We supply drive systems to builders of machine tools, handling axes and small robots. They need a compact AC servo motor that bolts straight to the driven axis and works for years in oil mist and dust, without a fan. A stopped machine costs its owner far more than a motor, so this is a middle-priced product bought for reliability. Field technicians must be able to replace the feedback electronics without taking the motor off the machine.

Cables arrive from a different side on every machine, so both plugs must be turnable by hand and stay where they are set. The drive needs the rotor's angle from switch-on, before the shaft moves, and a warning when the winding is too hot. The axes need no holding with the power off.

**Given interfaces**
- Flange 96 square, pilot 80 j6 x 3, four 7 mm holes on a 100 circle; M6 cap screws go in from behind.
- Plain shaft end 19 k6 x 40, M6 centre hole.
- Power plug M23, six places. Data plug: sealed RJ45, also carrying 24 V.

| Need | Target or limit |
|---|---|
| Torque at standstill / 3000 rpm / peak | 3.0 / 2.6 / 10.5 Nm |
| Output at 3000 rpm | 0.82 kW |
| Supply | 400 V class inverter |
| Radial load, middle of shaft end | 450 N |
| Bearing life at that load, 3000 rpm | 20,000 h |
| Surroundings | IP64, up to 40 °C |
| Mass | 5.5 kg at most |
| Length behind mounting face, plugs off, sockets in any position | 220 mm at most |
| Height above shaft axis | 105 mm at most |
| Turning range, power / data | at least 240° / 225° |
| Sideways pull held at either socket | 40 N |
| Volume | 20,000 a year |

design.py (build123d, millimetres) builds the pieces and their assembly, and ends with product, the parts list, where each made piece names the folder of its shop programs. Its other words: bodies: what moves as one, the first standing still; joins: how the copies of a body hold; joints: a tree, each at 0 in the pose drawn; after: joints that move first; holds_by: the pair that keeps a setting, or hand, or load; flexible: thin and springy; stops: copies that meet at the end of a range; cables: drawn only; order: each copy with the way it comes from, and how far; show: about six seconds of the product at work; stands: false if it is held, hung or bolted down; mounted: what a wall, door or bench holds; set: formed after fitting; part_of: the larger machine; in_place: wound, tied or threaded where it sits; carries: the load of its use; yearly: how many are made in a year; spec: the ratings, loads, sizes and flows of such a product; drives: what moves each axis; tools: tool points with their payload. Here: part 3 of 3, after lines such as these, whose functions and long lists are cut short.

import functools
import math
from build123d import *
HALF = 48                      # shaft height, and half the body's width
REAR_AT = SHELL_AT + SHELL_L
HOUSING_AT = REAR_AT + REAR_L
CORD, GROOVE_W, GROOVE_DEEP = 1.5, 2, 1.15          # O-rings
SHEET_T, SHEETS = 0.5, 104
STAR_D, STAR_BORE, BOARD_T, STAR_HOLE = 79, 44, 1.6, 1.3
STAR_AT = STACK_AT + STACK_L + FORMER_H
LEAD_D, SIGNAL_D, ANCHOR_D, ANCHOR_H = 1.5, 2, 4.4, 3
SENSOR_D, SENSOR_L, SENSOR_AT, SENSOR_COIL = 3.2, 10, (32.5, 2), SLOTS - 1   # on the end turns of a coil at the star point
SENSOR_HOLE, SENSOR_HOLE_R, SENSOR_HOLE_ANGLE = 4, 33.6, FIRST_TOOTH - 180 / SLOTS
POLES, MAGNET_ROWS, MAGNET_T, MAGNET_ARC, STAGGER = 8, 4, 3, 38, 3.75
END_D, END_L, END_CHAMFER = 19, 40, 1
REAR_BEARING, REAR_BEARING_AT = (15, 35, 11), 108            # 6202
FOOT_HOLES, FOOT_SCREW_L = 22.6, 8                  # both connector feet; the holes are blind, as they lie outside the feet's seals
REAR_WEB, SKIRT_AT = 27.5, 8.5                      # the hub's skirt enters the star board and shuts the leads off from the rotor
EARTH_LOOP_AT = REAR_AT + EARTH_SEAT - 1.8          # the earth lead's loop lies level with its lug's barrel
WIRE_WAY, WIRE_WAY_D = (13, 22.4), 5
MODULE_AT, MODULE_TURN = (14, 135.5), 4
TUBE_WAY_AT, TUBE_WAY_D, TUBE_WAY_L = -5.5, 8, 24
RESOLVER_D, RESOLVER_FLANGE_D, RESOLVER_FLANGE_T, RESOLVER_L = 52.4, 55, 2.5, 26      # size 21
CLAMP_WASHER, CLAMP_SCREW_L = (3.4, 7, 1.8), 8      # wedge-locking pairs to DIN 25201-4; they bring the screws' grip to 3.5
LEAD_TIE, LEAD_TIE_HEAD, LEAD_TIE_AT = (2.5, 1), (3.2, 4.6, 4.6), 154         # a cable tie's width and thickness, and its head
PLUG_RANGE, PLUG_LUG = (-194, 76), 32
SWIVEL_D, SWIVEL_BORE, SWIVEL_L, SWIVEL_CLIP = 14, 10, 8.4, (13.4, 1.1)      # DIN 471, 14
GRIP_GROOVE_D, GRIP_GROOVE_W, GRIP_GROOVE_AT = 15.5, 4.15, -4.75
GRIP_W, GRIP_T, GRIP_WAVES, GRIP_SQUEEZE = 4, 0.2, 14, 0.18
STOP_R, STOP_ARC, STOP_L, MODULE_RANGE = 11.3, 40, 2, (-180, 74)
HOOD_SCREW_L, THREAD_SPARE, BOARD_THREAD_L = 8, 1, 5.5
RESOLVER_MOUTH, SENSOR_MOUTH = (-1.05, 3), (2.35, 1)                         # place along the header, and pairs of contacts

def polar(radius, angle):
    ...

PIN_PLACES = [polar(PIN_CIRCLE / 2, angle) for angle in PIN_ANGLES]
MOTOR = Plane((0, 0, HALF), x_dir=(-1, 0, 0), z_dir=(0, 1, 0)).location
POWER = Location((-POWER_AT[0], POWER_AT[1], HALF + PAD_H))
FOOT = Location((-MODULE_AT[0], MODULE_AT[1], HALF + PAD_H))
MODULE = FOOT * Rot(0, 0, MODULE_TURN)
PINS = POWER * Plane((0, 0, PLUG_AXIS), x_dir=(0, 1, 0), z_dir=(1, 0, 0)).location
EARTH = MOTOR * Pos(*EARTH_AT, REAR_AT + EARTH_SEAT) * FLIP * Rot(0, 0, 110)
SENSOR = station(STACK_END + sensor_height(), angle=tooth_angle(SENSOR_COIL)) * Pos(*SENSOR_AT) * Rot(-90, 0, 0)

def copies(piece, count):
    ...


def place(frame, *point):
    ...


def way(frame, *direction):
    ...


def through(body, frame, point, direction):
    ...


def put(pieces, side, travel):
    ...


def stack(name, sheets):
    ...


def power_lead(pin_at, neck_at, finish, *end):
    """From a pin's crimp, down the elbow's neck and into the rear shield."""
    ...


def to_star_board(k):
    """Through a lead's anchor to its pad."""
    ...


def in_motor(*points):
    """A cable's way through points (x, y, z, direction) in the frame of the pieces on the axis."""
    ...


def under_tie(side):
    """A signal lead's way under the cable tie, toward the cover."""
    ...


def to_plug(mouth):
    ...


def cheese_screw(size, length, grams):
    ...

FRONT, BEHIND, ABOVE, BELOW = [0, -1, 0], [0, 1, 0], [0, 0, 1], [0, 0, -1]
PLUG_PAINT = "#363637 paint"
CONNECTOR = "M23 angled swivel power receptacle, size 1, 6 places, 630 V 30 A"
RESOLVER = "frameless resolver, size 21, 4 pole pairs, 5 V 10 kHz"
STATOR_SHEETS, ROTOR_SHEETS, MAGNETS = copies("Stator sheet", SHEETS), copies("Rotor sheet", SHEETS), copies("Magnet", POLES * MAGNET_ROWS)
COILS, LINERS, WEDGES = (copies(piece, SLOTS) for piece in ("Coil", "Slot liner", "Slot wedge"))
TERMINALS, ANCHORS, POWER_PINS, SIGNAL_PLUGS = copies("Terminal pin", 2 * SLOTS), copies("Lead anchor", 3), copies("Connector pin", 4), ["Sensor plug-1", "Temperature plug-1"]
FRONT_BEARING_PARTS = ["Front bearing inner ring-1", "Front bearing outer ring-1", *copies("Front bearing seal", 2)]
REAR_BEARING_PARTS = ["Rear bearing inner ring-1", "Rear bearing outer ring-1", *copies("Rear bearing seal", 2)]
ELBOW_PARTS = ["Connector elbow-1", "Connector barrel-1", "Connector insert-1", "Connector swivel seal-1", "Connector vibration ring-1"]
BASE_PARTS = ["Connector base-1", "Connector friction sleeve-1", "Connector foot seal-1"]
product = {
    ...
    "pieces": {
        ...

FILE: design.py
        "Shaft": {"folder": "shaft", "material": "steel C45", "finish": "steel"},
        "Rotor sheet": {"folder": "rotor_sheet", "material": "electrical steel M400-50A", "finish": "steel"},
        "Magnet": {"bought": "NdFeB arc magnet N38UH, 3 thick, 38 degrees", "material": "steel", "finish": "nickel", "grams": 4.6},
        "End plate": {"folder": "end_plate", "material": "aluminium A380", "finish": "aluminium"},
        "Bandage": {"bought": "resin-bonded glass-fibre banding tape 0.12, two layers", "material": "fabric", "finish": "#cdbd94 plastic", "grams": 4},
        "Securing ring": {"folder": "securing_ring", "material": "stainless steel 304", "finish": "stainless steel"},
        # Both bearings are bought with C3 clearance, FKM seals and a polyurea grease for 160 C, as they run at 100 to 120 C, and are greased for life;
        # their balls are drawn as one ring, and their seals as pieces of their own
        "Front bearing inner ring": {"bought": "BEARING 6204"},
        "Front bearing outer ring": {"bought": "BEARING 6204"},
        "Front bearing seal": {"bought": "FKM contact seal of the 6204-2RS C3", "material": "rubber FKM", "finish": "#1b2552 plastic", "grams": 1},
        "Bearing circlip": {"bought": "bevelled internal circlip JB 47 x 1.75", "material": "spring steel", "finish": "blackened steel", "flexible": True, "grams": 7},
        "Rear bearing inner ring": {"bought": "BEARING 6202"},
        "Rear bearing outer ring": {"bought": "BEARING 6202"},
        "Rear bearing seal": {"bought": "FKM contact seal of the 6202-2RS C3", "material": "rubber FKM", "finish": "#1b2552 plastic", "grams": 0.5},
        "Bearing O-ring": {"bought": f"ORING {REAR_BEARING[1]}x{CORD}", "material": "rubber FKM"},
        "Wave spring": {"bought": "bearing preload wave spring for a 35 bore, free height 4.1, 89 N at 2.0", "material": "spring steel", "finish": "blackened steel", "flexible": True, "grams": 1},
        "Resolver stator": {"bought": RESOLVER, "material": "steel", "finish": "stainless steel", "grams": 190},
        "Resolver rotor": {"bought": RESOLVER, "material": "steel", "finish": "steel", "grams": 90},
        "Resolver washer": {"bought": "ISO7089 M10"},
        "Resolver nut": {"bought": "ISO10511 M10x1"},
        "Resolver clamp": {"folder": "resolver_clamp", "material": "galvanised steel DX51D", "finish": "zinc steel"},
        # The two halves of a wedge-locking washer come glued together, and are drawn as one plain ring
        "Clamp washer": {"bought": "wedge-locking washer pair M3, 3.4 x 7 x 1.8, DIN 25201-4", "material": "steel C45", "finish": "zinc steel", "grams": 0.3},
        "Clamp screw": {"bought": f"ISO4762 M3x{CLAMP_SCREW_L}"},
        "Lead tie": {"bought": f"cable tie {LEAD_TIE[0]} x 250, heat-stabilised polyamide, 125 C", "material": "PA6", "finish": "white plastic", "flexible": True, "grams": 0.6},
        "Earth lug": {"bought": "ring cable lug M4, 1 mm2", "material": "copper", "finish": "tin", "grams": 0.8},
        "Earth washer": {"bought": "DIN137 M4"},
        "Earth screw": {"bought": "ISO4762 M4x8"},
        "Connector base": {"bought": CONNECTOR, "material": "zinc", "finish": PLUG_PAINT, "grams": 23},
        "Connector friction sleeve": {"bought": CONNECTOR, "material": "TPU", "finish": "black plastic", "grams": 0.3},
        "Connector foot seal": {"bought": CONNECTOR, "material": "rubber FKM", "finish": "black rubber", "grams": 0.2},
        "Connector swivel seal": {"bought": CONNECTOR, "material": "rubber FKM", "finish": "black rubber", "grams": 0.2},
        "Connector elbow": {"bought": CONNECTOR, "material": "zinc", "finish": PLUG_PAINT, "grams": 33},
        "Connector cap": {"bought": CONNECTOR, "material": "zinc", "finish": PLUG_PAINT, "grams": 42},
        "Connector barrel": {"bought": CONNECTOR, "material": "zinc", "finish": "nickel", "grams": 10},
        "Connector vibration ring": {"bought": CONNECTOR, "material": "rubber FKM", "finish": "black rubber", "grams": 0.2},
        "Connector insert": {"bought": CONNECTOR, "material": "PA6-GF30 V0", "finish": "#8c2018 plastic", "grams": 4.5},
        "Connector pin": {"bought": CONNECTOR, "material": "brass C360", "finish": "gold", "grams": 1.2},
        "Connector screw": cheese_screw(3, FOOT_SCREW_L, 0.8),
        "Module foot": {"folder": "module_foot", "material": "zinc", "finish": PLUG_PAINT},
        "Foot O-ring": {"bought": "ORING 23x1.5", "material": "rubber FKM"},
        "Foot screw": cheese_screw(3, FOOT_SCREW_L, 0.8),
        "Module base": {"folder": "module_base", "material": "zinc", "finish": PLUG_PAINT},
        "Swivel O-ring": {"bought": "ORING 14x2", "material": "rubber FKM"},
        "Tolerance ring": {"bought": f"tolerance ring {SWIVEL_D} x {GRIP_W} for a {GRIP_GROOVE_D} groove, greased, slips at 3 Nm", "material": "stainless spring steel 301",
                           "finish": "stainless steel", "flexible": True, "grams": 0.3},
        "Swivel circlip": {"bought": "external circlip DIN 471 14 x 1", "material": "spring steel", "finish": "blackened steel", "flexible": True, "grams": 0.7},
        "Module seal": {"folder": "module_seal", "material": "rubber FKM", "finish": "black rubber"},
        "Neck bush": {"folder": "neck_bush", "material": "silicone", "finish": "black plastic"},
        "Module hood": {"folder": "module_hood", "material": "zinc", "finish": PLUG_PAINT},
        "Socket shroud": {"folder": "socket_shroud", "material": "zinc", "finish": "zinc", "set": True},
        "Module board": {"folder": "module_board", "material": "FR4"},
        "Data jack": {"bought": "shielded RJ45 jack with magnetics and 24 V contacts, 125 C", "material": "PBT-GF30", "finish": "nickel", "grams": 5},
        "Sensor header": {"bought": "elevated box header, 6 + 2 ways, 1.27 pitch, keyed, 1 A, 125 C", "material": "PA6", "finish": "black plastic", "grams": 1.2},
        "Sensor plug": {"bought": "keyed latching crimp plug with strain relief, 6 ways, 1.27 pitch, 1 A, 125 C", "material": "PA6", "finish": "white plastic", "grams": 0.2},
        "Temperature plug": {"bought": "keyed latching crimp plug with strain relief, 2 ways, 1.27 pitch, 1 A, 125 C", "material": "PA6", "finish": "white plastic", "grams": 0.1},
        "Board screw": {"bought": "ISO7045 M2x6"},
        "Hood screw": cheese_screw(2, HOOD_SCREW_L, 0.3),
        "Rating label": {"folder": "rating_label", "material": "PET", "finish": "#c9cacc plastic"},
        "Test seal": {"folder": "test_seal", "material": "PET", "finish": "#d8443c plastic"},
    },
    "bodies": {
        "frame": ["Front shield-1"],
        "rotor": ["Shaft-1", *ROTOR_SHEETS, *MAGNETS, *copies("End plate", 2), "Bandage-1", *copies("Securing ring", 2), "Front bearing inner ring-1",
                  "Rear bearing inner ring-1", "Resolver rotor-1", "Resolver washer-1", "Resolver nut-1"],
        "connector": [*ELBOW_PARTS, *POWER_PINS, "Connector cap-1"],
        "module": ["Module base-1", "Swivel circlip-1", "Module seal-1", "Neck bush-1", "Module hood-1", "Socket shroud-1", "Module board-1", "Data jack-1",
                   "Sensor header-1", *SIGNAL_PLUGS, *copies("Board screw", 2), *copies("Hood screw", 3)],
    },
    "joins": [
        # All screws but the earth screw and the clamp screws, which have their washers, are set in thread locker, which is not listed
        # Bonding varnish joins the sheets. The rotor's stack is pressed on the knurl; the stator's is shrunk into the hot shell
        # with retaining compound, of which only the press is listed
        *[[a, b, "glue"] for sheets in (STATOR_SHEETS, ROTOR_SHEETS) for a, b in zip(sheets, sheets[1:])],
        *[[sheet, "Stator shell-1", "press"] for sheet in STATOR_SHEETS],
        *[[piece, "Shaft-1", "press"] for piece in (*ROTOR_SHEETS, *copies("End plate", 2), "Front bearing inner ring-1", "Rear bearing inner ring-1")],
        ["Front bearing outer ring-1", "Front shield-1", "press"],
        # Impregnating resin sets the whole winding, and each magnet is bonded to all the sheets under it; one neighbour is named for each
        ["Coil former-1", STATOR_SHEETS[0], "glue"], ["Coil former-2", STATOR_SHEETS[-1], "glue"], ["Temperature sensor-1", COILS[SENSOR_COIL], "glue"],
        *[[piece, liner, "glue"] for pieces in (COILS, WEDGES) for piece, liner in zip(pieces, LINERS)],
        *[[coil, "Coil former-2", "glue"] for coil in COILS],
        *[join for k, pin in enumerate(TERMINALS) for join in ([pin, "Coil former-2", "press"], [pin, COILS[k // 2], "solder"], [pin, "Star board-1", "solder"])],
        *[[anchor, "Star board-1", "glue"] for anchor in ANCHORS], ["Wire way seal-1", "Rear shield-1", "glue"], ["Lead sleeve-1", "Rear shield-1", "glue"],
        *[[magnet, ROTOR_SHEETS[(k // POLES * 2 + 1) * SHEETS // (2 * MAGNET_ROWS)], "glue"] for k, magnet in enumerate(MAGNETS)],
        *[["Bandage-1", piece, "glue"] for piece in ("Magnet-9", *copies("End plate", 2))], *[[piece, "Bandage-1", "press"] for piece in copies("Securing ring", 2)],
        *[[seal, f"{end} bearing outer ring-1", "press"] for end in ("Front", "Rear") for seal in copies(f"{end} bearing seal", 2)],
        # The shroud is staked on a bead of the same neutral-curing sealant as the leads, which is not listed
        ["Socket shroud-1", "Module hood-1", "stake"], ["Data jack-1", "Module board-1", "solder"], ["Sensor header-1", "Module board-1", "solder"],
        ["Neck bush-1", "Module base-1", "snap"], *[[plug, "Sensor header-1", "snap"] for plug in SIGNAL_PLUGS], ["Lead tie-1", "Resolver stator-1", "tie"],
        ["Rating label-1", "Stator shell-1", "glue"], ["Test seal-1", "Front shield-1", "glue"],
    ],

    "joints": [
        {"name": "shaft", "type": "hinge", "on": "frame", "moves": "rotor", "at": [0, 0, HALF], "axis": BEHIND},
        # The elbow passes the module once that is turned back
        {"name": "power swivel", "type": "hinge", "on": "frame", "moves": "connector", "at": place(POWER, 0, 0, 0), "axis": ABOVE, "range": list(PLUG_RANGE),
         "after": {"module swivel": -18}, "holds_by": ["Connector friction sleeve-1", "Connector elbow-1"]},
        {"name": "module swivel", "type": "hinge", "on": "frame", "moves": "module", "at": place(FOOT, 0, 0, 0), "axis": ABOVE,
         "range": [end - MODULE_TURN for end in MODULE_RANGE], "holds_by": ["Tolerance ring-1", "Module base-1"]},
    ],
    "stops": [*[{"joint": "power swivel", "at": end, "between": ["Connector elbow-1", "Connector base-1"]} for end in PLUG_RANGE],
              *[{"joint": "module swivel", "at": end - MODULE_TURN, "between": ["Module base-1", "Module foot-1"]} for end in MODULE_RANGE]],
    # 304 turns a phase give 92 V per 1000 rpm cold and 1.4 Nm/A hot: 2.6 Nm at 1.95 A, 3.0 Nm at 2.2 A, 10.5 Nm at 7.8 A
    "drives": [{"joint": "shaft", "by": ["Coil-1", "Magnet-1"], "rated": 2.6, "peak": 10.5, "speed": 18000, "brake": False}],
    "tools": [{"on": "Shaft-1", "at": [0, -END_L / 2, HALF], "payload_kg": 45}],
    # Rails. Power: three phases, 400 V class, from the cabinet's inverter, 2.2 A at standstill and 7.8 A peak, through three 30 A pins and
    #   0.75 mm2 leads to the star board, which puts four coils in series in each phase. The centre pin earths the rear shield.
    # Signal: 24 V, 0.1 A, from the drive through the RJ45 jack; the module board makes 3.3 V of it.
    # The board's amplifier excites the resolver with about 2 V, and its converters read sine, cosine and the KTY84, through the 6-way and the 2-way plug.
    # The data cable's shield is earthed: from the jack's legs through a board screw, the base and the tolerance ring to the foot and its screws.
    # There is no brake, fan, stop button or fuse in the phases: the drive limits the current, trips on the KTY84 and removes the torque.
    "cables": [
        power_lead(PIN_PLACES[2], (-1, -4.5), "black plastic", *in_motor((-3, 30, 107, (1, -0.3, 0.1)), (11, 27, 108, (1, -0.2, 0))), *to_star_board(0)),
        power_lead(PIN_PLACES[1], (-2.5, 2), "brown plastic", *in_motor((-4, 36, 108, (0.6, -0.8, 0))), *to_star_board(1)),
        power_lead(PIN_PLACES[0], (2.5, 4.5), "grey plastic", *in_motor((-5, 31, 111.5, (0.1, -1, 0)), (-9.5, 25, 110, (-1, -0.1, -0.5))), *to_star_board(2)),
        # The earth lead runs past its screw and back in a loop, so that it is the last to be drawn taut
        power_lead((0, 0), (4.5, -0.5), "green plastic", *in_motor((-20, 32, EARTH_LOOP_AT, (-0.8, -0.5, 0)), (-38, 0, EARTH_LOOP_AT, (0, -1, 0)),
                                                                    (-33, -5, EARTH_LOOP_AT, (1, 0, 0)), (-28, 0, EARTH_LOOP_AT, (0, 1, 0))),
                   through("frame", EARTH, (11, 0, 1.8), (-1, 0, 0))),
        # Both signal leads run taut to the cable tie. Behind it each lies in a loop, which takes the swivel's twist and lets the module lift 40
        # to be unplugged, but is too short to reach the shaft or its nut
        {"d": SIGNAL_D, "finish": "black plastic", "through": [
            *in_motor((*polar(RESOLVER_D / 2, 150), 150, (*polar(1, 150), 0)), (-25, 22, 149, (0.55, 0.85, -0.1)), (-10, 27.5, 147.5, (1, 0.1, 0)), (6, 27, 147.3, (1, -0.25, 0)),
                      *under_tie(1), (12.5, 24.3, 164, (0, 0, 1)), (10, 30, 170.5, (-0.4, 0.9, 0)), (7.5, 35.7, 164, (0, 0, -1)), (13.5, 30.6, 141, (0, 0, -1))),
            to_plug(RESOLVER_MOUTH)]},
        {"d": SIGNAL_D, "finish": "white plastic", "through": [
            through("frame", SENSOR, (0, 0, 0), (0, 0, 1)),
            *in_motor((*polar(SENSOR_HOLE_R, SENSOR_HOLE_ANGLE), STAR_AT + BOARD_T, (-0.3, 0.3, 1)), (*WIRE_WAY, REAR_AT + REAR_WEB, (0, 0, 1)), (*WIRE_WAY, HOUSING_AT + 4, (0, 0, 1)),
                      (MODULE_AT[0], 27, MODULE_AT[1] + TUBE_WAY_AT, (0.3, 0.8, 0.6)), (19.5, 30.8, 139.5, (0, 0, 1)), *under_tie(-1), (14.7, 23, 165.5, (0, 0, 1)),
                      (17, 28.8, 172, (0.4, 0.9, 0)), (19.5, 34.5, 165.5, (0, 0, -1)), (16.5, 30.5, 144.5, (-0.1, 0, -1))), to_plug(SENSOR_MOUTH)]},
    ],
    "order": [
        *[{"group": name, "steps": [{"put": parts[:2]}, put(parts[2], FRONT, 3), put(parts[3], BEHIND, 3)]}
          for name, parts in (("front bearing", FRONT_BEARING_PARTS), ("rear bearing", REAR_BEARING_PARTS))],
        stack("rotor core", ROTOR_SHEETS),
        {"group": "rotor", "steps": [
            {"put": ["Shaft-1"]}, put("End plate-1", BEHIND, 150), put("@rotor core", BEHIND, 150), put("End plate-2", BEHIND, 100),
            *[put(magnet, way(MOTOR, *polar(1, k % POLES * 360 / POLES + k // POLES * STAGGER + MAGNET_ARC / 2), 0), 10) for k, magnet in enumerate(MAGNETS)],
            {"put": ["Bandage-1"], "in_place": "wound"}, put("Securing ring-1", FRONT, 75), put("Securing ring-2", BEHIND, 95), put("@rear bearing", BEHIND, 70)]},
        stack("stator core", STATOR_SHEETS),
        {"group": "winding", "steps": [
            {"put": ["@stator core"]}, put(LINERS, BEHIND, 55), put("Coil former-1", FRONT, 10), put("Coil former-2", BEHIND, 10),
            put(TERMINALS, BEHIND, 10), {"put": COILS, "in_place": "wound"}, put(WEDGES, BEHIND, 70), put("Temperature sensor-1", BEHIND, 20),
            put("Star board-1", BEHIND, 10), {"put": ANCHORS, "in_place": "poured"}]},
        {"group": "stator", "steps": [{"put": ["Stator shell-1"]}, put("@winding", BEHIND, 70), put("Shell O-ring-1", FRONT, 10), put("Shell O-ring-2", BEHIND, 10)]},
        {"group": "rear end", "steps": [
            {"put": ["Rear shield-1"]}, put("Earth lug-1", FRONT, 25), put("Earth washer-1", FRONT, 25), put("Earth screw-1", FRONT, 35),
            put("Wave spring-1", FRONT, 40), put("Bearing O-ring-1", FRONT, 35), put("Housing O-ring-1", BEHIND, 10), put("Lead sleeve-1", ABOVE, 12)]},
        {"group": "cover", "steps": [{"put": ["Rear cover-1"]}, put("Cover gasket-1", FRONT, 6)]},
        {"group": "foot", "steps": [{"put": ["Module foot-1"]}, put(["Foot O-ring-1", "Swivel O-ring-1"], BELOW, 10), put("Tolerance ring-1", BELOW, 8)]},
        {"group": "board", "steps": [{"put": ["Module board-1"]}, put("Data jack-1", ABOVE, 5), put("Sensor header-1", BELOW, 5)]},
        {"group": "hood", "steps": [{"put": ["Module hood-1"]}, put("Socket shroud-1", way(MODULE, -1, 0, 0), 10)]},
        # The module is closed, clipped to its foot and tested at the bench
        {"group": "module", "steps": [
            {"put": ["Module base-1"]}, put(["Module seal-1", "Neck bush-1"], ABOVE, 25), put("@board", ABOVE, 35), put(copies("Board screw", 2), ABOVE, 20),
            put("@hood", ABOVE, 35), put(copies("Hood screw", 3), BELOW, 15), put("@foot", BELOW, 18), put("Swivel circlip-1", BELOW, 8)]},
        # Held above its pad, it takes the two plugs, which are drawn up through the opening on their loops
        {"group": "plugged module", "steps": [{"put": ["@module"]}, *[put(plug, BELOW, 8) for plug in SIGNAL_PLUGS]]},
        {"put": ["Front shield-1"]}, put("@front bearing", FRONT, 30), put("Bearing circlip-1", FRONT, 20),
        # The four power leads, with their pins crimped on, and the temperature lead are threaded through the rear shield first, and drawn out as it closes
        put("@rotor", BEHIND, 75), put("@stator", BEHIND, 155), put("@rear end", BEHIND, 95), put(copies("Tie screw", 4), BEHIND, 110),
        {"put": ["Wire way seal-1"], "in_place": "poured"},
        # The open elbow slides down over the leads; their pins click into the insert from behind, and the cap closes over them
        put(BASE_PARTS + ELBOW_PARTS, ABOVE, 10), put(copies("Connector screw", 4), ABOVE, 50), put(POWER_PINS, way(PINS, 0, 0, -1), 45), put("Connector cap-1", ABOVE, 30),
        put("Resolver housing-1", BEHIND, 60), put(copies("Housing screw", 4), BEHIND, 45),
        put(["Resolver stator-1", "Resolver rotor-1"], BEHIND, 40), put("Resolver washer-1", BEHIND, 15), put("Resolver nut-1", BEHIND, 12),
        put("Resolver clamp-1", BEHIND, 40), put(copies("Clamp washer", 3), BEHIND, 40), put(copies("Clamp screw", 3), BEHIND, 40),
        # Once the resolver is set to the magnets' zero, both signal leads are drawn taut and tied to its stator
        {"put": ["Lead tie-1"], "in_place": "tied"},
        # The foot's screws go in through the flutes beside the nose: two with the module square to the shaft, two with it swivelled to its other stop
        put("@plugged module", ABOVE, 20), put(copies("Foot screw", 4)[1:3], ABOVE, 45), put(copies("Foot screw", 4)[::3], ABOVE, 45),
        put("@cover", BEHIND, 30), put(copies("Cover screw", 2), BEHIND, 45),
        put(["Rating label-1", "Test seal-1"], ABOVE, 5),
    ],
    "show": [{"move": {"shaft": 90}, "seconds": 0.6}, {"move": {"shaft": -90}, "seconds": 0.6},
             {"move": {"power swivel": -140, "module swivel": -135, "shaft": 720}, "seconds": 1.8},
             {"move": {"power swivel": 0, "module swivel": 0, "shaft": 1440}, "seconds": 1.6},
             {"move": {"shaft": 3600}, "seconds": 1.6, "steady": True}],
    "carries": [{"on": ["Shaft-1"], "newtons": 450}],
    "stands": False, "mounted": ["Front shield-1"], "part_of": "axis of a machine tool or robot",
    "spec": {"grams": 4900, "size": [None, 222, 140], "volts": 400, "watts": 820, "ip": 64, "mates": [["Front shield-1", "PCD 100"]],
             "loads": [{"on": "Shaft-1", "newtons": 450, "way": BELOW, "at": [0, -END_L / 2, HALF]}, {"joint": "shaft", "newton_metres": 10.5}]},
}
